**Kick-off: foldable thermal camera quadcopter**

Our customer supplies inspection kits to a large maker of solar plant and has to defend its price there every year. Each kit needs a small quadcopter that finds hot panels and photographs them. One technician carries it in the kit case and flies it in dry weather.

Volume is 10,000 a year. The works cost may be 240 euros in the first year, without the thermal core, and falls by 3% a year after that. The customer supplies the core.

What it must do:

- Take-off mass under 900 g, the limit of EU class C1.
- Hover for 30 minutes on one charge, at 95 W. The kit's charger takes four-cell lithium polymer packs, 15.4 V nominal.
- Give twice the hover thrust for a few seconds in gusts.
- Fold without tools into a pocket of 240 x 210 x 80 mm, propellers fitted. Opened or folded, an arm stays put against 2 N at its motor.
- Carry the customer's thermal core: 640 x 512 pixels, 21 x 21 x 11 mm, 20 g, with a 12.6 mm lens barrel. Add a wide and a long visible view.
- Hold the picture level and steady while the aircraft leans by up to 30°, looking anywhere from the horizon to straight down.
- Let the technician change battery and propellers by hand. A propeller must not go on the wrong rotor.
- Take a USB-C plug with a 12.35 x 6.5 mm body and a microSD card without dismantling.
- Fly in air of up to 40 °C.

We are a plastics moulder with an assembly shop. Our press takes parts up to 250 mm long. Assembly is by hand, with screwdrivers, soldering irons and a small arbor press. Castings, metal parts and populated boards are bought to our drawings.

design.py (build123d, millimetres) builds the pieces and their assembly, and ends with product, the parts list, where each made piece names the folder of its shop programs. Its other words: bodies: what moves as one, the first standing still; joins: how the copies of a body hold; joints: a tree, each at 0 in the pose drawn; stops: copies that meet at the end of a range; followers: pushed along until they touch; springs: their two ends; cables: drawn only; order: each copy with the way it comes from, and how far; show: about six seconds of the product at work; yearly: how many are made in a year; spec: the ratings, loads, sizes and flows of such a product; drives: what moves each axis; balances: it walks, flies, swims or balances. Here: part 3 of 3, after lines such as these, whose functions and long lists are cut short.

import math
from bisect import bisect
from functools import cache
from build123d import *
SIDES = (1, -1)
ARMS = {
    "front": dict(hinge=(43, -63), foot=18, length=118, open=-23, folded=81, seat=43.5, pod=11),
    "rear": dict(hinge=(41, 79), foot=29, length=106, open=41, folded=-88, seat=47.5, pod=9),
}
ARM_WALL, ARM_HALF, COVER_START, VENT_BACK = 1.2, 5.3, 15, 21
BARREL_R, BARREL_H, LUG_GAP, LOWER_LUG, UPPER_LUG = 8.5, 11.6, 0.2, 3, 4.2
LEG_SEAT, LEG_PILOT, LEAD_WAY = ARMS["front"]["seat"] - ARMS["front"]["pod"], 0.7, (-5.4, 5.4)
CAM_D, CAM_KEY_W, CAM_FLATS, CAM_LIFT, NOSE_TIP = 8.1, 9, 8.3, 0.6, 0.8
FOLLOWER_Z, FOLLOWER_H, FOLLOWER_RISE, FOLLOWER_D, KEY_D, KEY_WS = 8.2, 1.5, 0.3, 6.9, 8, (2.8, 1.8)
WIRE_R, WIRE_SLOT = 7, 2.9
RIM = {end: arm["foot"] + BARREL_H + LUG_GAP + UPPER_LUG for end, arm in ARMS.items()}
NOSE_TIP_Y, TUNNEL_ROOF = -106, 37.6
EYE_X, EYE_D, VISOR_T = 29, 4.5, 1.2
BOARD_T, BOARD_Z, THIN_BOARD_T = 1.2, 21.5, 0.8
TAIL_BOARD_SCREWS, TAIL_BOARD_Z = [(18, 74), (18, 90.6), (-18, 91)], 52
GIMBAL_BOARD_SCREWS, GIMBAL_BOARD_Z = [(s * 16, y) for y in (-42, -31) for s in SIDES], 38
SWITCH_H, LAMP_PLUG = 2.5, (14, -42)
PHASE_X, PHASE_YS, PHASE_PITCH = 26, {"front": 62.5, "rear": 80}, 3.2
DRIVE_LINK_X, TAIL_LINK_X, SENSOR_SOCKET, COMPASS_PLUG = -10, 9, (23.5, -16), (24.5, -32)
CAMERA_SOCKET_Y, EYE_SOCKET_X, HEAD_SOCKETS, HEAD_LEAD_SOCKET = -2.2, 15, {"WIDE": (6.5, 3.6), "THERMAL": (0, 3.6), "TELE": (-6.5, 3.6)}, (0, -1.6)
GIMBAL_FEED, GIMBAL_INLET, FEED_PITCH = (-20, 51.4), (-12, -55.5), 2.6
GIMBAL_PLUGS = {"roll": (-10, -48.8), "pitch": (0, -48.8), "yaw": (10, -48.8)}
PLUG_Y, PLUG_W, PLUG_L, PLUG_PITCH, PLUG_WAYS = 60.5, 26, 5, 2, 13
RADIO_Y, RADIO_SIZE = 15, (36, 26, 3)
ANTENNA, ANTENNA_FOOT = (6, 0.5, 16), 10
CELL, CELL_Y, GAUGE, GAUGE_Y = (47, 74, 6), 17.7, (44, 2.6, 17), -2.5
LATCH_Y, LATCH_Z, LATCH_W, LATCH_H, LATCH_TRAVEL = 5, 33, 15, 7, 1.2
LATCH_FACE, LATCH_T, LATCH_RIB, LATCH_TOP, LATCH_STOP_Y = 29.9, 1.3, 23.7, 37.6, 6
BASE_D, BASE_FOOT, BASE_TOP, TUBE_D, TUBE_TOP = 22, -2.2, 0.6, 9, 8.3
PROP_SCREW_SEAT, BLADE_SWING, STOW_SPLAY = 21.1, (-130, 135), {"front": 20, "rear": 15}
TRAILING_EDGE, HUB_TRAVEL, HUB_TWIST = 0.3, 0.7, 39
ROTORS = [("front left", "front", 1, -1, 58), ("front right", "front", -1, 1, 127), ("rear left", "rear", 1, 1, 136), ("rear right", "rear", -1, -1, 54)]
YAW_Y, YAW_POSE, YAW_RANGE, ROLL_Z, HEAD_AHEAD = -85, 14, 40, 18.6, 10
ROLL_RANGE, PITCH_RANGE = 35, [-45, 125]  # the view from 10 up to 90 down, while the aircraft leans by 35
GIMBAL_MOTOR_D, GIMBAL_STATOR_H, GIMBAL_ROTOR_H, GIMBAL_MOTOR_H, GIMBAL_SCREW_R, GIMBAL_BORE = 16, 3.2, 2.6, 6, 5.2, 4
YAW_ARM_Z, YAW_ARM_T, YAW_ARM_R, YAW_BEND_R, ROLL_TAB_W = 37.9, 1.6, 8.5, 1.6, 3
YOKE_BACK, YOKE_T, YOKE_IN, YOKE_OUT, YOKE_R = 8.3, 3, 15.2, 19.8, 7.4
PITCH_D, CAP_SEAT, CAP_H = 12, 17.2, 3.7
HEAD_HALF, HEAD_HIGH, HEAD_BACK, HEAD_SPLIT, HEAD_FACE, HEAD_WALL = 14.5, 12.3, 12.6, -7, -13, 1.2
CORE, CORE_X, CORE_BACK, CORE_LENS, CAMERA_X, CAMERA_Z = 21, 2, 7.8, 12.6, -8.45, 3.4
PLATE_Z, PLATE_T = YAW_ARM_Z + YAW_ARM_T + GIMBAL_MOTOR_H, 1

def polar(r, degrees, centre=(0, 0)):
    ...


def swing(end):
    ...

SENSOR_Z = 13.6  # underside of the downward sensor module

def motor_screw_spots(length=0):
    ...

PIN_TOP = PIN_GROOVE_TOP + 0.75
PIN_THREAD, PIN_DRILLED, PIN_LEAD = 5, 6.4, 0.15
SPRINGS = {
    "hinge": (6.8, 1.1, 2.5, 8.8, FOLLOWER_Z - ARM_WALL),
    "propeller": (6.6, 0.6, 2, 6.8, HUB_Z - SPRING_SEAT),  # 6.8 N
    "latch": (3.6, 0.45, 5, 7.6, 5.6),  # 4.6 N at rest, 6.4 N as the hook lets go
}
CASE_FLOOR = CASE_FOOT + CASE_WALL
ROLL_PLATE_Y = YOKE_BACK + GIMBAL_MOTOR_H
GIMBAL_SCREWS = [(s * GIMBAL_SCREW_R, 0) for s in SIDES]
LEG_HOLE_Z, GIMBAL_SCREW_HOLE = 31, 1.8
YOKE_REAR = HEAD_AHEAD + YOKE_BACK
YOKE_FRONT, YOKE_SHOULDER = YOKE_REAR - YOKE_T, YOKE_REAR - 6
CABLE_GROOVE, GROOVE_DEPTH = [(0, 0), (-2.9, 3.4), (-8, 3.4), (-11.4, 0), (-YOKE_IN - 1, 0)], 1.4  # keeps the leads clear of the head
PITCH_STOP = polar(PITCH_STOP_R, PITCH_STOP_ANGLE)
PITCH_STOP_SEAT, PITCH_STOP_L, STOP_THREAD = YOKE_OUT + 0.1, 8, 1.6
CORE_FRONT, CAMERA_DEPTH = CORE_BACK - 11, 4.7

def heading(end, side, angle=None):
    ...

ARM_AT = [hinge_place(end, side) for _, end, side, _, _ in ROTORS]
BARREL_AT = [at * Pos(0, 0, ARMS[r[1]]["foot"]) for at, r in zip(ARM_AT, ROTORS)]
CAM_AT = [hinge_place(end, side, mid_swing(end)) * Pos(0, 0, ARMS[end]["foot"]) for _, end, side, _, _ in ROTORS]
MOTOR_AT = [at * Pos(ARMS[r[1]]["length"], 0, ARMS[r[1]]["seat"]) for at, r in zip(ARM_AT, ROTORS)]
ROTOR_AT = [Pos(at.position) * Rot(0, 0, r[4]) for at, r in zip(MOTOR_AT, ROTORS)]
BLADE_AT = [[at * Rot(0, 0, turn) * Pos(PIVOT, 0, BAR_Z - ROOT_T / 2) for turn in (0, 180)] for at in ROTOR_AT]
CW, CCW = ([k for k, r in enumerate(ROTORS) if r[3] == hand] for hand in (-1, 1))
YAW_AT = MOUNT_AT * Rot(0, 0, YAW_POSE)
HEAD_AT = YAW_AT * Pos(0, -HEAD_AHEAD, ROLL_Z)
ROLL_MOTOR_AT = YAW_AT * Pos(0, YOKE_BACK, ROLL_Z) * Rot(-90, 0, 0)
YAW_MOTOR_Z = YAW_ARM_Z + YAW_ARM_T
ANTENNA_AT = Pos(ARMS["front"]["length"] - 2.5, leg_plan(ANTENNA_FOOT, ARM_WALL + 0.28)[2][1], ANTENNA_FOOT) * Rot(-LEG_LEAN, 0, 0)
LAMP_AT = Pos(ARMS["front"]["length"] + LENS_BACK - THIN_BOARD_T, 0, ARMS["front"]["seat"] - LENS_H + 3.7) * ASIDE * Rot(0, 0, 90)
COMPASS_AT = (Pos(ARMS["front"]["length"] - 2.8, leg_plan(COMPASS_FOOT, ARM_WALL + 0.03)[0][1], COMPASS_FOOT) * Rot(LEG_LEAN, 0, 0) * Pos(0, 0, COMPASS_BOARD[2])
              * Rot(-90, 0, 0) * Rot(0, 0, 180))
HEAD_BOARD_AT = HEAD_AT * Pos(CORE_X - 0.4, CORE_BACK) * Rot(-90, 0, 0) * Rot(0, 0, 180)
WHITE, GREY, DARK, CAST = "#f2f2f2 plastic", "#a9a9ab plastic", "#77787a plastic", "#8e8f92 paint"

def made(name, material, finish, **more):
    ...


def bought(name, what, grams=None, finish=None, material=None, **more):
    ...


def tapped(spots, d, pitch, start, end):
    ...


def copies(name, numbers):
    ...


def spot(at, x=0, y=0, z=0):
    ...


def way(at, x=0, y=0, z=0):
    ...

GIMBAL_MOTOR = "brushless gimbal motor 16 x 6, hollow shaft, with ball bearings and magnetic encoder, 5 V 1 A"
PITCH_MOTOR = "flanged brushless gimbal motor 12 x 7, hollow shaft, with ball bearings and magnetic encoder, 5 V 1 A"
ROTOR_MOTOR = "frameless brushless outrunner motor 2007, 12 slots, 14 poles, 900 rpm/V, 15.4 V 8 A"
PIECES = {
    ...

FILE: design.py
    **made("Hinge pin", "stainless steel 304", "stainless steel", threads=tapped([(0, 0)], 2, 0.4, PIN_TOP, PIN_TOP - PIN_THREAD)),
    **made("Front hinge cam", "stainless steel 420", "stainless steel"), **made("Rear hinge cam", "stainless steel 420", "stainless steel"),
    **made("Cam follower", "stainless steel 420", "stainless steel"), **made("Hinge spring", "spring steel", "steel"),
    **made("Motor base", "aluminium A380", "aluminium", threads=tapped(motor_screw_spots(), 2, 0.4, BASE_FOOT, BASE_TOP)),
    **made("Bell cap CW", "aluminium A380", "aluminium"), **made("Bell cap CCW", "aluminium A380", "aluminium"),
    **made("Motor shaft", "stainless steel 420", "stainless steel"),
    **made("Propeller spring", "stainless steel 304", "stainless steel"),
    **made("Propeller hub CW", "PA6-GF30", DARK), **made("Propeller hub CCW", "PA6-GF30", DARK), **made("Propeller bar", "PA6-GF30", GREY),
    **made("Propeller blade CW", "PA6-GF30", "#bcbcbe plastic"), **made("Propeller blade CCW", "PA6-GF30", "#bcbcbe plastic"),
    **made("Battery case", "PC-ABS V0", WHITE), **made("Battery lid", "PC-ABS V0", WHITE),
    **made("Battery latch", "acetal (POM)", "#e2e2e2 plastic"), **made("Latch spring", "stainless steel 304", "stainless steel"),
    **made("Drive board", "FR4", "blue"), **made("Flight board", "FR4", "blue"), **made("Tail board", "FR4", "green"),
    **made("Gimbal board", "FR4", "green"), **made("Lamp board", "FR4", "green"), **made("Head board", "FR4", "green"), **made("Compass board", "FR4", "green"),
    **made("Gimbal plate", "aluminium 5052-H32", "aluminium"), **made("Damper", "silicone", GREY),
    **made("Yaw arm", "aluminium 5052-H32", CAST), **made("Yoke cap", "PC-ABS", "#b4b5b8 plastic"),
    **made("Yoke", "aluminium A380", "#b4b5b8 paint", threads=[{"male": False, "d": STOP_THREAD, "pitch": 0.35, "from": [-PITCH_STOP_SEAT, *PITCH_STOP], "to": [-YOKE_IN, *PITCH_STOP]}]),
    **made("Head shell", "aluminium A380", CAST), **made("Head face", "aluminium A380", CAST),
    **bought("Motor stator", ROTOR_MOTOR, 12, "copper", "copper"), **bought("Motor magnet ring", ROTOR_MOTOR, 8, "stainless steel", "stainless steel 430"),
    **bought("Motor bearing outer ring", "BEARING 683"), **bought("Motor bearing inner ring", "BEARING 683"),
    **{k: v for which in ("outer", "inner") for k, v in bought(f"Pitch bearing {which} ring", "flanged ball bearing F683ZZ, 3 x 7 x 3", None, "steel", "bearing steel 100Cr6").items()},
    **bought("Wave washer", "wave spring washer 4.7 x 7.4 x 0.08, 0.6 high, 2 N at 0.4", None, "stainless steel", "stainless spring steel 301", flexible=True),
    **bought("Shim", "shim ring 3 x 4.5 x 0.2", None, "stainless steel", "stainless steel 304"), **bought("E-clip", "DIN6799 2.3"), **bought("Hinge clip", "DIN6799 3.2"),
    **bought("Pivot pin", "headed pin 3 f8 x 5", None, "stainless steel", "stainless steel 303"),
    **bought("Motor screw, thread lock", "ISO4762 M2x5"), **bought("Front hinge screw, nylon patch", "ISO4762 M2x8"), **bought("Rear hinge screw, nylon patch", "ISO4762 M2x5"),
    **bought("Gimbal screw, thread lock", "ISO7045 M1.6x4"), **bought("Pitch stop screw, thread lock", "ISO7045 M1.6x8"),
    **{name: {"bought": "TAPPING 2.2x6"} for name in ("Propeller screw", "Leg screw", "Cover screw", "Belly screw")}, **bought("Board screw", "TAPPING 1.7x5"),
    **bought("Battery cell", "lithium polymer pouch cell 604774, 3.85 V 3.3 Ah, four in series", 54, "aluminium"),
    **bought("Protection module", "4S battery protection and gauge board with fuse, thermistor, switched output, button input and 13-way blade socket, 40 A", 10, "black plastic"),
    **bought("Battery plug", "13-way blade connector, 2 mm pitch, 7 A a blade", 2.8, "black plastic"),
    **bought("Radio module", "shielded video and vision processor with five MIPI camera inputs, card interface, 2.4 GHz link and two coaxial sockets, 5 V 4 W", 12, "stainless steel"),
    **bought("Radio thermal pad", "thermal pad 26 x 20 x 1.25", 1.7, "#d98c96 plastic", "silicone"),
    **bought("Drive thermal pad", "thermal pad 40 x 20 x 1.25", 2.5, "#d98c96 plastic", "silicone"),
    **bought("Downward sensors", "optical flow camera and ultrasonic range module, 5 V 0.4 W", 4, "black plastic"),
    **bought("Power switch", "tactile switch PTS810, 4.2 x 3.2 x 2.5", None, "black plastic", "PA6"),
    **bought("Antenna", "2.4 GHz strip antenna 16 x 6 with coaxial lead", 0.1, "green", "FR4"),
    **bought("Obstacle camera", "wide-angle camera module 7 x 7 with its own clock, MIPI flat tail, 3.3 V 0.2 W", 0.8, "black plastic"),
    **{k: v for axis in ("Yaw", "Roll") for k, v in {
        **bought(f"{axis} motor stator", GIMBAL_MOTOR, 3.5, CAST, threads=tapped(GIMBAL_SCREWS, 1.6, 0.35, GIMBAL_MOTOR_H, GIMBAL_MOTOR_H - GIMBAL_STATOR_H)),
        **bought(f"{axis} motor rotor", GIMBAL_MOTOR, 2.5, "aluminium", threads=tapped(GIMBAL_SCREWS, 1.6, 0.35, 0, GIMBAL_ROTOR_H))}.items()},
    **bought("Pitch motor stator", PITCH_MOTOR, 3, CAST), **bought("Pitch motor rotor", PITCH_MOTOR, 2, "aluminium"),
    **bought("Thermal core", "thermal camera core 640 x 512, 21 x 21, with 9.1 mm lens and MIPI flat tail, 5 V 0.7 W", 20, "#202224 plastic"),
    **bought("Wide camera", "48 MP wide-angle camera module 8 x 7 x 6.4, fixed focus, 0.64 um pixels on 5.1 x 3.8, MIPI flat tail, 3.3 V 0.4 W", 0.7, "#202224 plastic"),
    **bought("Tele camera", "13 MP telephoto camera module 7.5 x 6.5 x 6.4, fixed focus, 6 mm lens, 1 um pixels on 4.2 x 3.1, MIPI flat tail, 3.3 V 0.3 W", 0.7, "#202224 plastic"),
    **bought("Cable bush", "silicone sleeve 4 x 3.4 x 1.6", None, "black rubber", "silicone"),
}

UP, DOWN = [0, 0, 1], [0, 0, -1]
BODIES, JOINS, JOINTS, STOPS, FOLLOWERS, COILS, DRIVES, CABLES, ORDER = {"frame": []}, [], [], [], [], [], [], [], []


def put(names, side=None, travel=20, **more):
    step = {"put": [names] if isinstance(names, str) else names}
    return {**step, **({"from": side, "travel": travel} if side else {}), **more}


def group(name, *steps):
    ORDER.append({"group": name, "steps": list(steps)})
    return "@" + name


def leads(points):
    """The direction at each point of a run follows its neighbours."""
    steps = [(b - a).normalized() for a, b in zip(points, points[1:])]
    return [(a + b).normalized() for a, b in zip(steps[:1] + steps, steps + steps[-1:])]


def cable(d, finish, *runs):
    """runs: (body, points)."""
    bodies, points = zip(*[(body, Vector(*p)) for body, run in runs for p in run])
    CABLES.append({"d": d, "finish": finish, "through": [[body, [round(v, 2) for v in p], [round(v, 3) for v in lead]] for body, p, lead in zip(bodies, points, leads(points))]})


def cores(d, finishes, *runs, ends=None):
    """Wires that touch each other and share one way; ends: the pad that each is soldered to."""
    bodies, points = zip(*[(body, Vector(*p)) for body, run in runs for p in run])
    radius, normal, normals = d / 2 / math.sin(math.pi / len(finishes)), Vector(0.6, 0.8, 0.1), []
    for lead in leads(points):
        normal = (normal - lead * normal.dot(lead)).normalized()
        normals.append((normal, lead.cross(normal)))
    for k, finish in enumerate(finishes):
        u, v = polar(radius, 360 * k / len(finishes))
        wire = [p + a * u + b * v for p, (a, b) in zip(points, normals)]
        wire[-1] = ends[k] if ends else wire[-1]
        cable(d, finish, *[(body, [p]) for body, p in zip(bodies, wire)])


def on(at, *points):
    return [spot(at, *p) for p in points]


def sided(side, *points):
    return [(side * x, y, z) for x, y, z in points]


# Arms, hinges, motors and propellers
HINGE_STEPS, PROPELLER_GROUPS, STOWED = [], [], {}

for k, (name, end, side, hand, angle) in enumerate(ROTORS):
    n, m, kind, size = k + 1, k % 2 + 1, end.capitalize(), ARMS[end]
    h = (CW if hand < 0 else CCW).index(k) + 1
    turn = "CW" if hand < 0 else "CCW"
    shell, lid, cam, hub = f"{kind} arm-{m}", f"{kind} arm cover-{m}", f"{kind} hinge cam-{m}", f"Propeller hub {turn}-{h}"
    base, winding, magnet_ring, shaft = (f"{piece}-{n}" for piece in ("Motor base", "Motor stator", "Motor magnet ring", "Motor shaft"))
    follower, spring, pin, pin_clip, hub_spring, bar = (f"{piece}-{n}" for piece in ("Cam follower", "Hinge spring", "Hinge pin", "Hinge clip", "Propeller spring", "Propeller bar"))
    bell, washers, compass = f"Bell cap {turn}-{h}", copies("Wave washer", (2 * n - 1, 2 * n)), ["Compass board-1"] * (k == 0)
    outers, inners = (copies(f"Motor bearing {which} ring", (2 * n - 1, 2 * n)) for which in ("outer", "inner"))
    motor_screws, prop_screws = (copies(piece, range(3 * n - 2, 3 * n + 1)) for piece in ("Motor screw, thread lock", "Propeller screw"))
    blades = copies(f"Propeller blade {turn}", (2 * h - 1, 2 * h))
    leg = [f"{piece}-{m}" for piece in ("Leg tip", "Lamp lens", "Lamp board", "Antenna", "Leg", "Leg screw")] if end == "front" else []
    link, fold, rotor = f"{name} arm", f"{name} fold", f"{name} rotor"

    # The blades are laid back along the arm before it folds
    STOWED[name] = {rotor: hand * (heading(end, side) + side * STOW_SPLAY[end] + 90 - angle) % 360, f"{name} blade 1": 90, f"{name} blade 2": -90}
    BODIES[link] = [shell, lid, spring, base, winding, *outers, *motor_screws, *leg, *compass]
    BODIES[f"{name} follower"] = [follower]
    BODIES[rotor] = [magnet_ring, bell, shaft, *inners, f"Shim-{n}", f"E-clip-{n}", hub_spring, hub, bar, *washers, *prop_screws]
    JOINS += [[lid, shell, "glue"], [winding, base, "glue"], [magnet_ring, bell, "glue"], [shaft, bell, "press"], [f"E-clip-{n}", shaft, "snap"], [pin_clip, pin, "snap"],
              [hub, bell, "snap"], [hub_spring, bell, "press"], *[[r, base, "glue"] for r in outers], *[[r, shaft, "press"] for r in inners]]
    if leg:
        JOINS += [*[[piece, leg[4], "glue"] for piece in (leg[0], leg[3], *compass)], [leg[1], shell, "glue"], [leg[2], leg[1], "glue"]]
    JOINTS += [
        {"name": fold, "type": "hinge", "on": "frame", "moves": link, "at": spot(BARREL_AT[k], z=BARREL_H / 2), "axis": [0, 0, side * (1 if swing(end) > 0 else -1)],
         "range": [0, abs(swing(end))], "holds_by": [cam, follower], "after": STOWED[name]},
        {"name": f"{name} detent", "type": "slide", "on": link, "moves": f"{name} follower", "at": spot(BARREL_AT[k], z=FOLLOWER_Z), "axis": UP, "range": [-CAM_LIFT - 0.2, 0]},
        {"name": rotor, "type": "hinge", "on": link, "moves": rotor, "at": spot(MOTOR_AT[k], z=TUBE_TOP / 2), "axis": [0, 0, hand]},
    ]
    for b, (blade, at) in enumerate(zip(blades, BLADE_AT[k]), 1):
        BODIES[f"{name} blade {b}"] = [blade]
        JOINTS.append({"name": f"{name} blade {b}", "type": "hinge", "on": rotor, "moves": f"{name} blade {b}", "at": spot(at), "axis": UP, "range": sorted(hand * a for a in BLADE_SWING),
                       "holds_by": [washers[b - 1], blade]})
    STOPS += [{"joint": fold, "at": at, "between": [shell, "Body-1"]} for at in (0, abs(swing(end)))]
    FOLLOWERS.append({"joint": f"{name} detent", "between": [follower, cam], "toward": 1})
    COILS.append({"copy": spring, "from": [link, spot(BARREL_AT[k], z=ARM_WALL)], "to": [f"{name} follower", spot(BARREL_AT[k], z=FOLLOWER_Z)]})
    # 900 rpm/V is 0.0106 N m per ampere: about 3 A in hover, 4 A lasting, 8 A peak; 9,000 rpm
    DRIVES.append({"joint": rotor, "by": [winding, magnet_ring], "rated": 0.042, "peak": 0.085, "speed": 54000})

    # Each bearing is pressed on by its inner ring while its outer ring is free, so that no force goes through the balls
    bell_group = group(f"{name} bell", put(bell), put(shaft, UP), put(magnet_ring, DOWN), put([outers[1], inners[1]], DOWN, 15), put(hub_spring, UP, 8))
    motor_group = group(f"{name} motor", put(base), put(winding, UP, 12), put(bell_group, UP, 25), put([outers[0], inners[0]], DOWN, 8),
                        put(f"Shim-{n}", DOWN, 6), put(f"E-clip-{n}", way(ROTOR_AT[k], x=-1), 8))
    lamp_steps = [put(group(f"{name} lamp", put(leg[1]), put(leg[2], way(ARM_AT[k], x=-1), 5)), UP, 15)] if leg else []
    in_leg = [put(piece, path=[way(ARM_AT[k], y=y), [0, 0, 30]]) for piece, y in zip([*leg[3:4], *compass], (-2, 2))]
    leg_steps = [put(group(f"{name} leg", put(leg[4]), *in_leg), DOWN, 30), put(leg[5], DOWN, 12), put(leg[0], DOWN, 8)] if leg else []
    # All leads are laid in the open beam; the cover comes last, and slides its tab under the bell
    arm_group = group(link, put(shell), *lamp_steps, put(motor_group, UP), put(motor_screws, DOWN), *leg_steps, put(lid, path=[[0, 0, 0.8], way(ARM_AT[k], x=-2.2), [0, 0, 20]]))
    # The empty barrel goes into its fork. The detent follows through the cam's seat, packed with grease; a press holds the cam down for the clip
    HINGE_STEPS += [put(arm_group, [side, 0, 0], 30), put(pin, DOWN, 30), put(spring, UP), put(follower, UP, grease="PTFE grease, 0.05 g on nose and keys"), put(cam, UP, 10),
                    put(pin_clip, way(CAM_AT[k], x=-1), 6)]
    PROPELLER_GROUPS.append(group(f"{name} propeller", put(hub), put(washers, UP, 10), put(blades, UP, 10), put(bar, UP, 10), put(prop_screws, UP, 10)))

# Gimbal
gimbal_screws = [copies("Gimbal screw, thread lock", (n, n + 1)) for n in (1, 3, 5, 7)]
bushes = copies("Cable bush", range(1, 6))
JOINS += [[bush, held, "glue"] for bush, held in zip(bushes, ["Gimbal plate-1", *["Yaw arm-1"] * 3, "Yoke-1"])]
BODIES["yaw arm"] = [*bushes[1:4], "Yaw motor rotor-1", "Yaw arm-1", "Roll motor stator-1", *gimbal_screws[1], *gimbal_screws[2]]
BODIES["yoke"] = [bushes[4], "Roll motor rotor-1", "Yoke-1", "Pitch motor stator-1", "Pitch bearing outer ring-1", "Yoke cap-1", "Yoke cap-2", "Pitch stop screw, thread lock-1", *gimbal_screws[3]]
BODIES["head"] = ["Pitch motor rotor-1", "Pitch bearing inner ring-1", "Pivot pin-1", "Head shell-1", "Head face-1", "Thermal core-1", "Wide camera-1", "Tele camera-1", "Head board-1"]
JOINS += [["Pitch motor stator-1", "Yoke-1", "glue"], ["Pitch motor rotor-1", "Head shell-1", "glue"], ["Pitch bearing outer ring-1", "Yoke-1", "press"],
          ["Pivot pin-1", "Head shell-1", "glue"], ["Pitch bearing inner ring-1", "Pivot pin-1", "glue"], ["Yoke cap-1", "Yoke-1", "glue"], ["Yoke cap-2", "Yoke-1", "glue"],
          ["Head face-1", "Head shell-1", "glue"], ["Thermal core-1", "Head shell-1", "glue"], ["Head board-1", "Thermal core-1", "glue"],
          ["Wide camera-1", "Head face-1", "glue"], ["Tele camera-1", "Head face-1", "glue"]]
LEFT, RIGHT, FORE, AFT = way(HEAD_AT, x=1), way(HEAD_AT, x=-1), way(HEAD_AT, y=-1), way(HEAD_AT, y=1)
JOINTS += [
    {"name": "gimbal yaw", "type": "hinge", "on": "frame", "moves": "yaw arm", "at": spot(YAW_AT, z=YAW_MOTOR_Z + 1), "axis": UP, "range": [-YAW_RANGE - YAW_POSE, YAW_RANGE - YAW_POSE]},
    {"name": "gimbal roll", "type": "hinge", "on": "yaw arm", "moves": "yoke", "at": spot(ROLL_MOTOR_AT, z=1), "axis": AFT, "range": [-ROLL_RANGE, ROLL_RANGE]},
    {"name": "gimbal pitch", "type": "hinge", "on": "yoke", "moves": "head", "at": spot(HEAD_AT), "axis": LEFT, "range": PITCH_RANGE},
]
# Direct drives, rated by estimate from the motors' sizes. Each encoder takes its zero from the stop just past its range
DRIVES += [{"joint": f"gimbal {axis}", "by": [f"{axis.capitalize()} motor stator-1", f"{axis.capitalize()} motor rotor-1"], "rated": rated, "peak": 2 * rated, "speed": 100}
           for axis, rated in (("yaw", 0.005), ("roll", 0.005), ("pitch", 0.0025))]
face_group = group("head face", put("Head face-1"), put("Wide camera-1", AFT, 12), put("Tele camera-1", AFT, 12))
# The cameras' tails and the head's lead are plugged into the head board before the core goes in; the lead leaves through the motor's seat
core_group = group("thermal core", put("Thermal core-1"), put("Head board-1", AFT, 8))
head_group = group("head", put("Head shell-1"), put(core_group, FORE, 25), put(face_group, FORE, 15))
yoke_group = group("yoke", put("Yoke-1"), put(bushes[4], AFT, 5), put(["Roll motor rotor-1", "Roll motor stator-1"], AFT, 10), put(gimbal_screws[3], FORE, 10), put(head_group, FORE, 30),
                   put(["Pitch bearing outer ring-1", "Pitch bearing inner ring-1"], LEFT, 8), put("Pivot pin-1", LEFT, 10), put(["Pitch motor stator-1", "Pitch motor rotor-1"], RIGHT, 14),
                   put("Pitch stop screw, thread lock-1", RIGHT, 10), put("Yoke cap-1", LEFT, 5), put("Yoke cap-2", RIGHT, 5))
gimbal_group = group("gimbal", put("Yaw arm-1"), put(bushes[1], UP, 5), put(bushes[2:4], AFT, 5), put(["Yaw motor rotor-1", "Yaw motor stator-1"], UP, 10), put(gimbal_screws[1], DOWN, 30),
                     put(yoke_group, FORE, 30), put(gimbal_screws[2], AFT, 8))

# Battery
cells = copies("Battery cell", range(1, 5))
BODIES["battery"] = ["Battery case-1", "Battery lid-1", "Protection module-1", *cells, "Latch spring-1", "Latch spring-2"]
JOINS += [["Battery lid-1", "Battery case-1", "glue"], ["Protection module-1", "Battery case-1", "glue"], *[[a, b, "glue"] for a, b in zip(cells, ["Battery case-1", *cells])]]
JOINTS.append({"name": "battery", "type": "slide", "on": "frame", "moves": "battery", "at": [0, CELL_Y, CASE_FLOOR], "axis": UP, "range": [0, 40], "comes_out": True, "holds_by": ["Battery latch-1", "Body-1"],
               "after": {"left latch": LATCH_TRAVEL, "right latch": LATCH_TRAVEL}})
latch_steps = []
for n, (name, side) in enumerate(zip(("left latch", "right latch"), SIDES), 1):
    BODIES[name] = [f"Battery latch-{n}"]
    JOINTS.append({"name": name, "type": "slide", "on": "battery", "moves": name, "at": [side * LATCH_FACE, LATCH_Y, LATCH_Z], "axis": [-side, 0, 0], "range": [0, LATCH_TRAVEL]})
    STOPS.append({"joint": name, "at": LATCH_TRAVEL, "between": [f"Battery latch-{n}", "Battery lid-1"]})
    COILS.append({"copy": f"Latch spring-{n}", "from": ["battery", [side * (LATCH_RIB + 1.05), LATCH_Y, LATCH_Z]],
                  "to": [name, [side * (LATCH_RIB + 1.05 + SPRINGS["latch"][4]), LATCH_Y, LATCH_Z]]})
    latch_steps += [put(f"Battery latch-{n}", path=[[-side * 1.8, 0, 0], [0, 0, 30]]), put(f"Latch spring-{n}", UP, 20)]
battery_group = group("battery", put("Battery case-1"), *latch_steps, put("Protection module-1", UP, 25), *[put(c, UP, 25) for c in cells], put("Battery lid-1", UP))

# Body
board_screws, dampers = copies("Board screw", range(1, 16)), copies("Damper", range(1, 5))
feet = ["Front foot-1", "Front foot-2", "Rear foot-1", "Rear foot-2"]
JOINS += [["Visor-1", "Nose cover-1", "glue"], ["Power switch-1", "Tail board-1", "solder"], ["Port door-1", "Body-1", "snap"], ["Battery plug-1", "Drive board-1", "solder"],
          ["Radio module-1", "Flight board-1", "solder"], ["Downward sensors-1", "Belly plate-1", "glue"], *[[f, "Belly plate-1", "glue"] for f in feet],
          *[[c, "Body-1", "glue"] for c in copies("Obstacle camera", (1, 2))], *[[d, held, "snap"] for d in dampers for held in ("Body-1", "Gimbal plate-1")]]
drive_group = group("drive board", put("Drive board-1"), put("Battery plug-1", UP))
flight_group = group("flight board", put("Flight board-1"), put("Radio module-1", DOWN))
tail_group = group("tail cover", put("Tail cover-1"), put("Power button-1", DOWN, 25), put(group("tail board", put("Tail board-1"), put("Power switch-1", UP)), DOWN), put(board_screws[8:11], DOWN))
belly_group = group("belly plate", put("Belly plate-1"), put(feet, DOWN, 10), put("Downward sensors-1", UP), put(["Radio thermal pad-1", "Drive thermal pad-1"], UP))
aircraft_group = group(
    "aircraft", put("Body-1"),
    *HINGE_STEPS,
    put(drive_group, DOWN, 25), put(flight_group, DOWN, 25), put(board_screws[:8], DOWN),
    put(dampers, UP, 15), put("Gimbal plate-1", UP, 10), put(bushes[0], UP, 5), put(gimbal_group, DOWN, 50), put(gimbal_screws[0], UP, 10),
    put("Gimbal board-1", UP), put(board_screws[11:], UP, 10), put(copies("Obstacle camera", (1, 2)), UP),
    put("Nose cover-1", UP, 35), put(copies("Cover screw", (1, 2)), DOWN, 15), put(copies("Front hinge screw, nylon patch", (1, 2)), UP, 15), put("Visor-1", [0, -1, 0], 10),
    put(tail_group, UP, 25), put(copies("Cover screw", (3, 4)), UP, 25), put(copies("Rear hinge screw, nylon patch", (1, 2)), UP, 15),
    put("Port door-1", path=[[-3.5, 0, 0], [0, 0, -16]]), put(belly_group, DOWN, 25), put(copies("Belly screw", range(1, 7)), DOWN, 15))
ORDER += [
    put(battery_group), put(aircraft_group, DOWN, 45, aside={f"Battery latch-{n}": [-s * LATCH_TRAVEL, 0, 0] for n, s in enumerate(SIDES, 1)}),
    *[put(propeller, UP, 15, turn={"at": spot(at), "axis": UP, "angle": HUB_TWIST * r[3]}) for propeller, at, r in zip(PROPELLER_GROUPS, ROTOR_AT, ROTORS)],
]

# Supply rails and what hangs on them:
#   VBAT  15.4 V (16.8 full), 34 A peak: four cells, 40 A protection module with its fuse and switch, five 7 A blades a pole, drive board
#   5 V   1.7 A of 3 A: converter on the drive board; five 0.5 A cores of the flat cable to the flight board, and on to the tail board, radio module,
#         thermal core, downward sensors and, through a 0.1 A resettable fuse, the lamps
#   5 V   3.1 A peak of 4 A, for the gimbal alone: converter on the gimbal board, fed from VBAT by a 2 A fuse and a 26 AWG pair
#   3.3 V 0.45 A of 2 A, for the four visible cameras, the head's gyro and the memory card: converter on the flight board
#   3.3 V 0.1 A or less, for logic: a linear regulator on each of the flight, gimbal and tail boards
#   Rotor motors, 8 A peak: one sensorless bridge each on the drive board, three 24 AWG phase wires through the arm, soldered red to A, black to B
#         and white to C; each bridge's DIR pin is strapped for its rotor's hand
#   Gimbal motors, 1 A peak each: one bridge each on the gimbal board; phases and encoder lines in fine leads through the hollow shafts,
#         whose crimped contacts are pushed into their housings after threading
#   Head: the three cameras' tails and the gyro meet on the head board; a 30-core micro-coaxial lead (46 AWG) takes their MIPI lanes, clocks and buses
#         to the flight board, where the video module records on the microSD card. Its plug, 1 x 2 in section, goes lengthwise through each 3.4 bore
#   Downward sensors: five cores to the flight board, with a keyed 5-way JST SH plug
#   Antennas: coaxial leads to the radio module; lamps: a pair each to the flight board
#   Power button: tail board, flat cables, middle blade of the plug, and the switch in the protection module, which cuts every rail
#   Stop by stick command: the flight board turns the four bridges off through their DRVOFF line
BOARD_TOP, GIMBAL_BOARD_TOP = BOARD_Z + BOARD_T, GIMBAL_BOARD_Z + BOARD_T
RED, BLACK, FLAT = "red rubber", "black rubber", "#c8812a plastic"
for k, (at, (name, end, side, _, _)) in enumerate(zip(ARM_AT, ROTORS)):
    size, link = ARMS[end], f"{name} arm"
    length, seat, low, rim = size["length"], size["seat"], size["foot"], RIM[end]
    root = [(18, 0, low + 4.5), (10.5, 0, low + 5.5), (WIRE_R + 0.2, 0, low + BARREL_H - 1), (*polar(WIRE_R, math.copysign(4, swing(end))), rim - 0.3)]
    # Under the cap the wires lie round the hinge on the side that the arm folds to, so that folding slackens them
    if end == "front":
        beam = [(length - 8, 0, seat + BASE_FOOT), (length - 8.6, 0, 35), (length - 10.2, 0, 31.8), (length - 13, 0, 30), (length - 20, 0, 28.5), (60, 0, 25.5)]
        inside = [(50, -63, 36.8), (49, -59, 37.5), (42, -56.6, 38), (32, -56.5, 37.8), (24.5, -53.5, 34), (22.5, -51, 26), (20.5, -48, 19.5), (19.3, -40, 17.6), (19.3, -20, 17.4),
                  (20.5, 0, 17.8), (20.5, 34, 18.6), (22.4, 48, 18.4), (25, 57, 18.8), (PHASE_X, PHASE_YS[end], BOARD_Z)]
        thin = [(length - 14, 2.2, 28.2), (length - 22, 2.2, 26.8), (60, 2.2, 24.8), (18, 2.1, low + 3.5), (10, 2.1, low + 4.5), (6.7, side * 2.1, low + BARREL_H - 1)]
        thin = [(x, side * abs(y), z) for x, y, z in thin]
        way_in = [(*polar(WIRE_R, size["open"] + 34, size["hinge"]), rim - 0.5), (48, -59.8, 35.2), (42, -58.3, 35.2), (31, -58, 35.2), (21, -55, 33), (17.5, -51, 26), (16.5, -48, 19.8)]
        from_leg = [*[(length + LEAD_WAY[0], LEAD_WAY[1], z) for z in (31.6, 34)], (length - 7.5, 2.6, 35.4), (length - 9.6, 1.7, 33), (length - 11.3, side * 1.8, 30.6)]
        cable(0.8, BLACK, (link, on(at, spot(ANTENNA_AT, z=ANTENNA[2]), (length - 4, 7, 28.5), *from_leg, *thin)),
              ("frame", sided(side, *way_in, (16.5, -40, 17), (17.3, -10, 16.8), (18.8, 0, 19.4), (RADIO_SIZE[0] / 2, RADIO_Y - RADIO_SIZE[1] / 2 + 4, 20))))
        cores(0.4, (RED, BLACK), (link, on(at, spot(LAMP_AT), (length + 6, 0, 36), (length - 7.5, -1.5, 35), (length - 10.6, -1.5, 31.5), *[(x, y, z - 1) for x, y, z in thin])),
              ("frame", sided(side, *[(x - 0.3, y - 0.3, z) for x, y, z in way_in[:-1]], (15, -48, 20), (LAMP_PLUG[0], LAMP_PLUG[1], BOARD_Z))))
        if k == 0:
            cable(0.8, "grey rubber", (link, on(at, spot(COMPASS_AT, y=4, z=THIN_BOARD_T), (length - 0.5, -3.5, 23), (length + 0.5, 0, 22.5), (length - 1.5, 4.5, 26),
                                                *[(x + 0.6, y + 0.6 * (y > 2), z) for x, y, z in from_leg[:3]], *[(x, y, z + 0.9) for x, y, z in from_leg[3:] + thin])),
                  ("frame", [*[(x + 0.4, y + 0.6, z + 0.6) for x, y, z in way_in[:-1]], (18, -48, 19.6), (21.5, -42, 15.8), (COMPASS_PLUG[0], COMPASS_PLUG[1] - 3, 15.6), (*COMPASS_PLUG, BOARD_Z - 1)]))
    else:
        beam = [(length - 8, 0, seat + BASE_FOOT), (length - 9.8, 0, 42.6), (length - 16, 0, 42), (78, 0, 41.8), (68, 0, 39.5)]
        inside = [(47.7, 80.6, 46.5), (47, 76, 46.6), (44, 73.2, 46.6), (39, 72.6, 46.6), (31, 74, 46.6), (26.8, 76, 43), (25.5, 79, 32), (PHASE_X - 0.2, PHASE_YS[end], 27), (PHASE_X, PHASE_YS[end], BOARD_TOP)]
    pads = [(side * PHASE_X, PHASE_YS[end] + side * n * PHASE_PITCH, inside[-1][2]) for n in (-1, 0, 1)]
    cores(1, (RED, BLACK, "white rubber"), (link, on(at, *beam, *root)), ("frame", sided(side, *inside)), ends=pads)
cable(0.3, FLAT, ("frame", [(DRIVE_LINK_X, y, z) for y, z in ((50, BOARD_TOP + 0.7), (46.5, BOARD_TOP + 0.6), (41, BOARD_Z - 0.6), (37, BOARD_Z - 0.7))]))
cable(0.3, FLAT, ("frame", [(TAIL_LINK_X, 72, TAIL_BOARD_Z + 1.9), (TAIL_LINK_X, 69.1, TAIL_BOARD_Z), (12, 69.5, 42), (15, 71, 29), (15.5, 68, 24.8), (15.5, 57, 24.9),
                            (12, 48, 24.6), (TAIL_LINK_X, 41, BOARD_Z - 0.6), (TAIL_LINK_X, 37, BOARD_Z - 0.7)]))
cable(0.3, FLAT, ("frame", [(0, -44, BOARD_Z - 0.7), (0, -48, BOARD_Z - 0.2), (0, -51.5, 26), (0, -57.5, 34), (0, -54.5, GIMBAL_BOARD_Z - 0.7)]))
# The downward sensors' lead lies in a loop on the module, so that it is plugged in before the belly plate goes on
cable(1, "grey rubber", ("frame", [(-5, SENSOR_SOCKET[1], SENSOR_Z + 1.6), *[(x, y, SENSOR_Z + 2.3) for x, y in ((-5, -22), (-5, -30), (-3.5, -34), (0, -35.5), (3.5, -34), (5, -30), (5, -25))],
                                   (6, -20, 17.4), (9.5, -16.8, 19.5), *[(x, SENSOR_SOCKET[1], BOARD_Z - 1.5) for x in (14, SENSOR_SOCKET[0] - 2.6)]]))
cores(0.9, (RED, BLACK), ("frame", [(*GIMBAL_INLET, GIMBAL_BOARD_Z - 0.5), (*GIMBAL_INLET, 32), (-12, -51.5, 26), (-12.5, -48.5, 19), (-14, -42, 15.4), (-19, -20, 15), (-22.8, 0, 16.5), (-23, 34, 18),
                                    (-20.5, 44, 20), (GIMBAL_FEED[0], GIMBAL_FEED[1] - 1, BOARD_Z - 1.5), (*GIMBAL_FEED, BOARD_Z)]),
      ends=[(GIMBAL_FEED[0], GIMBAL_FEED[1] + s * FEED_PITCH / 2, BOARD_Z) for s in SIDES])
CELL_END, GAUGE_FACE = CELL_Y + CELL[1] / 2, PLUG_Y + GAUGE_Y - GAUGE[1] / 2
for side, finish in zip(SIDES, (RED, BLACK)):
    cable(2.4, finish, ("battery", sided(side, (17, CELL_END, 31), (17.5, PLUG_Y - 2, 31), (PLUG_W / 2 + 2, PLUG_Y + 1, 31))))
    for k in range(1, len(cells)):  # the upper cells' tabs
        cable(0.2, "aluminium", ("battery", [(side * 12, y, CASE_FLOOR + (k + 0.5) * CELL[2]) for y in (CELL_END, GAUGE_FACE)]))
for side in SIDES:
    cable(0.3, FLAT, ("frame", sided(side, (EYE_X, NOSE_TIP_Y + 5.4, 35), (EYE_X, -99.6, 38.6), (28.4, -96, 40.6), (23, -88, 42.5), (15.5, -79, 42.5), (9, -66, 41.5), (7, -61.4, 39), (7, -60.5, 33),
                                     (7, -52, 27), (7.5, -48, 19.5), (8.5, -40, 18), (EYE_SOCKET_X - 1, -13, 18.6), (EYE_SOCKET_X, CAMERA_SOCKET_Y - 3.5, BOARD_Z - 0.7))))
over_plate = [(0, -64, PLATE_Z + 1.5), (0, -71, PLATE_Z + 2.8), (0, YAW_Y + 3.5, PLATE_Z + 3.4), (0, YAW_Y + 0.3, PLATE_Z + 2), (0, YAW_Y, PLATE_Z)]
plugged = {axis: [(x, y, GIMBAL_BOARD_TOP + 0.5), (x, y - 1, GIMBAL_BOARD_TOP + 6)] for axis, (x, y) in GIMBAL_PLUGS.items()}
cable(0.8, BLACK, ("frame", [*plugged["yaw"], (7, -62, 44), (3, YAW_Y + GIMBAL_MOTOR_D / 2 - 0.5, PLATE_Z - 1.5)]))
cable(0.8, BLACK, ("frame", [*plugged["roll"], *[(x - 1.7 * (y > YAW_Y + 4), y - 1, z + 0.3) for x, y, z in over_plate]]),
      ("yaw arm", on(YAW_AT, (0, -1, YAW_ARM_Z + 1), (-0.3, -0.7, YAW_ARM_Z - 0.8), (-2.2, 3, YAW_ARM_Z - 3), (-2.4, 9, YAW_ARM_Z - 5.5), (-2, ROLL_PLATE_Y - 1.8, ROLL_Z + GIMBAL_MOTOR_D / 2 - 0.3))))


def to_pitch_axis(shift):
    """The way through the yaw and roll motors and along the yoke's right arm, for one of two leads side by side."""
    leg = ROLL_PLATE_Y + YAW_ARM_T
    arm_way = [(0.3, YAW_ARM_Z + 1), (0.6, YAW_ARM_Z - 0.6), (3.6, YAW_ARM_Z - 2.6), (leg - 7, LEG_HOLE_Z + 1.8), (leg - 2.6, LEG_HOLE_Z), (leg + 0.4, LEG_HOLE_Z - 0.3), (leg + 2.6, LEG_HOLE_Z - 3),
               (leg + 2.6, ROLL_Z + 3), (leg + 0.4, ROLL_Z + 0.3), (leg - 1.9, ROLL_Z)]
    sunk = YOKE_FRONT + GROOVE_DEPTH / 2
    yoke_way = [(0, YOKE_REAR - 0.8, 0), (-0.6, sunk + 0.3, 0.7), *[(x, sunk, z) for x, z in CABLE_GROOVE[1:-1]], (-14.4, sunk - 0.1, 0), (-16.8, 13, 0), (-18, 7, 0), (-18.3, 4, 0)]
    return [("frame", [(x + shift, y + 0.3, z - 0.3) for x, y, z in over_plate]), ("yaw arm", on(YAW_AT, *[(shift, y, z) for y, z in arm_way])),
            ("yoke", on(HEAD_AT, *[(x, y, z + shift) for x, y, z in yoke_way]))]


BESIDE_CORE = CORE_X - CORE / 2 - 0.85
cable(0.7, BLACK, ("frame", plugged["pitch"]), *to_pitch_axis(-0.65), ("yoke", on(HEAD_AT, (-CAP_SEAT - 0.2, 2.8, -0.65))))
cable(1.3, "grey rubber", ("frame", [(0, CAMERA_SOCKET_Y, BOARD_Z - 0.7), (1, -10, 18.4), (3.5, -40, 17.6), (3.8, -48, 19), (3.8, -52, 27), (3.6, -60, 33), (3.2, -61.4, 39), (1.5, -61.8, 44)]),
      *to_pitch_axis(0.35), ("yoke", on(HEAD_AT, (-18.2, 1.2, 0.2), (-16, 0, 0))),
      ("head", [*on(HEAD_AT, (-12, 0, 0), (BESIDE_CORE - 0.3, 1.4, -0.3), (BESIDE_CORE, 5, -1.5), (BESIDE_CORE + 0.3, CORE_BACK + 1.2, -3), (BESIDE_CORE + 3, CORE_BACK + 2.7, -4), (-1, CORE_BACK + 2.7, -4)),
                spot(HEAD_BOARD_AT, *HEAD_LEAD_SOCKET, THIN_BOARD_T + 0.5)]))
for side, camera_name in zip(SIDES, ("WIDE", "TELE")):
    z, back = 5.5 + side * 1.2, HEAD_FACE + HEAD_WALL + CAMERA_DEPTH
    cable(0.2, FLAT, ("head", [*on(HEAD_AT, (CAMERA_X, back, side * CAMERA_Z), (BESIDE_CORE, CORE_FRONT, side * 4.5), (BESIDE_CORE, CORE_BACK - 1, z), (BESIDE_CORE + 0.8, CORE_BACK + 1.6, z),
                                   (BESIDE_CORE + 3.5, CORE_BACK + 2.2, z - 0.5)), spot(HEAD_BOARD_AT, *HEAD_SOCKETS[camera_name], THIN_BOARD_T + 0.5)]))
cable(0.2, FLAT, ("head", [*on(HEAD_AT, (CORE_X, CORE_BACK, 8.7), (CORE_X, CORE_BACK + 1.2, 8.2), (CORE_X, CORE_BACK + 1.8, 6)), spot(HEAD_BOARD_AT, *HEAD_SOCKETS["THERMAL"], THIN_BOARD_T + 0.5)]))


def spun(turns):
    return {f"{r[0]} rotor": 360 * turns for r in ROTORS}


product = {
    "name": "Foldable thermal camera quadcopter",
    "yearly": 10000,
    "pieces": PIECES, "bodies": BODIES, "joins": JOINS, "joints": JOINTS, "stops": STOPS, "followers": FOLLOWERS, "springs": COILS,
    "drives": DRIVES, "cables": CABLES, "order": ORDER,
    "balances": True,
    "show": [
        {"move": {**spun(2), "gimbal pitch": 85, "gimbal yaw": -40}, "seconds": 2, "steady": True},
        {"move": {**spun(4), "gimbal pitch": 0, "gimbal yaw": -YAW_POSE, "gimbal roll": 20}, "seconds": 2, "steady": True},
        {"move": {**{joint: value + spun(4).get(joint, 0) for pose in STOWED.values() for joint, value in pose.items()}, "gimbal roll": 0}, "seconds": 1},
        {"move": {f"{r[0]} fold": abs(swing(r[1])) for r in ROTORS if r[1] == "rear"}, "seconds": 1},
        {"move": {f"{r[0]} fold": abs(swing(r[1])) for r in ROTORS if r[1] == "front"}, "seconds": 1},
    ],
    "spec": {"grams": 800, "size": [None, None, 70], "volts": 15.4, "watts": 95, "run_hours": 0.5},
}
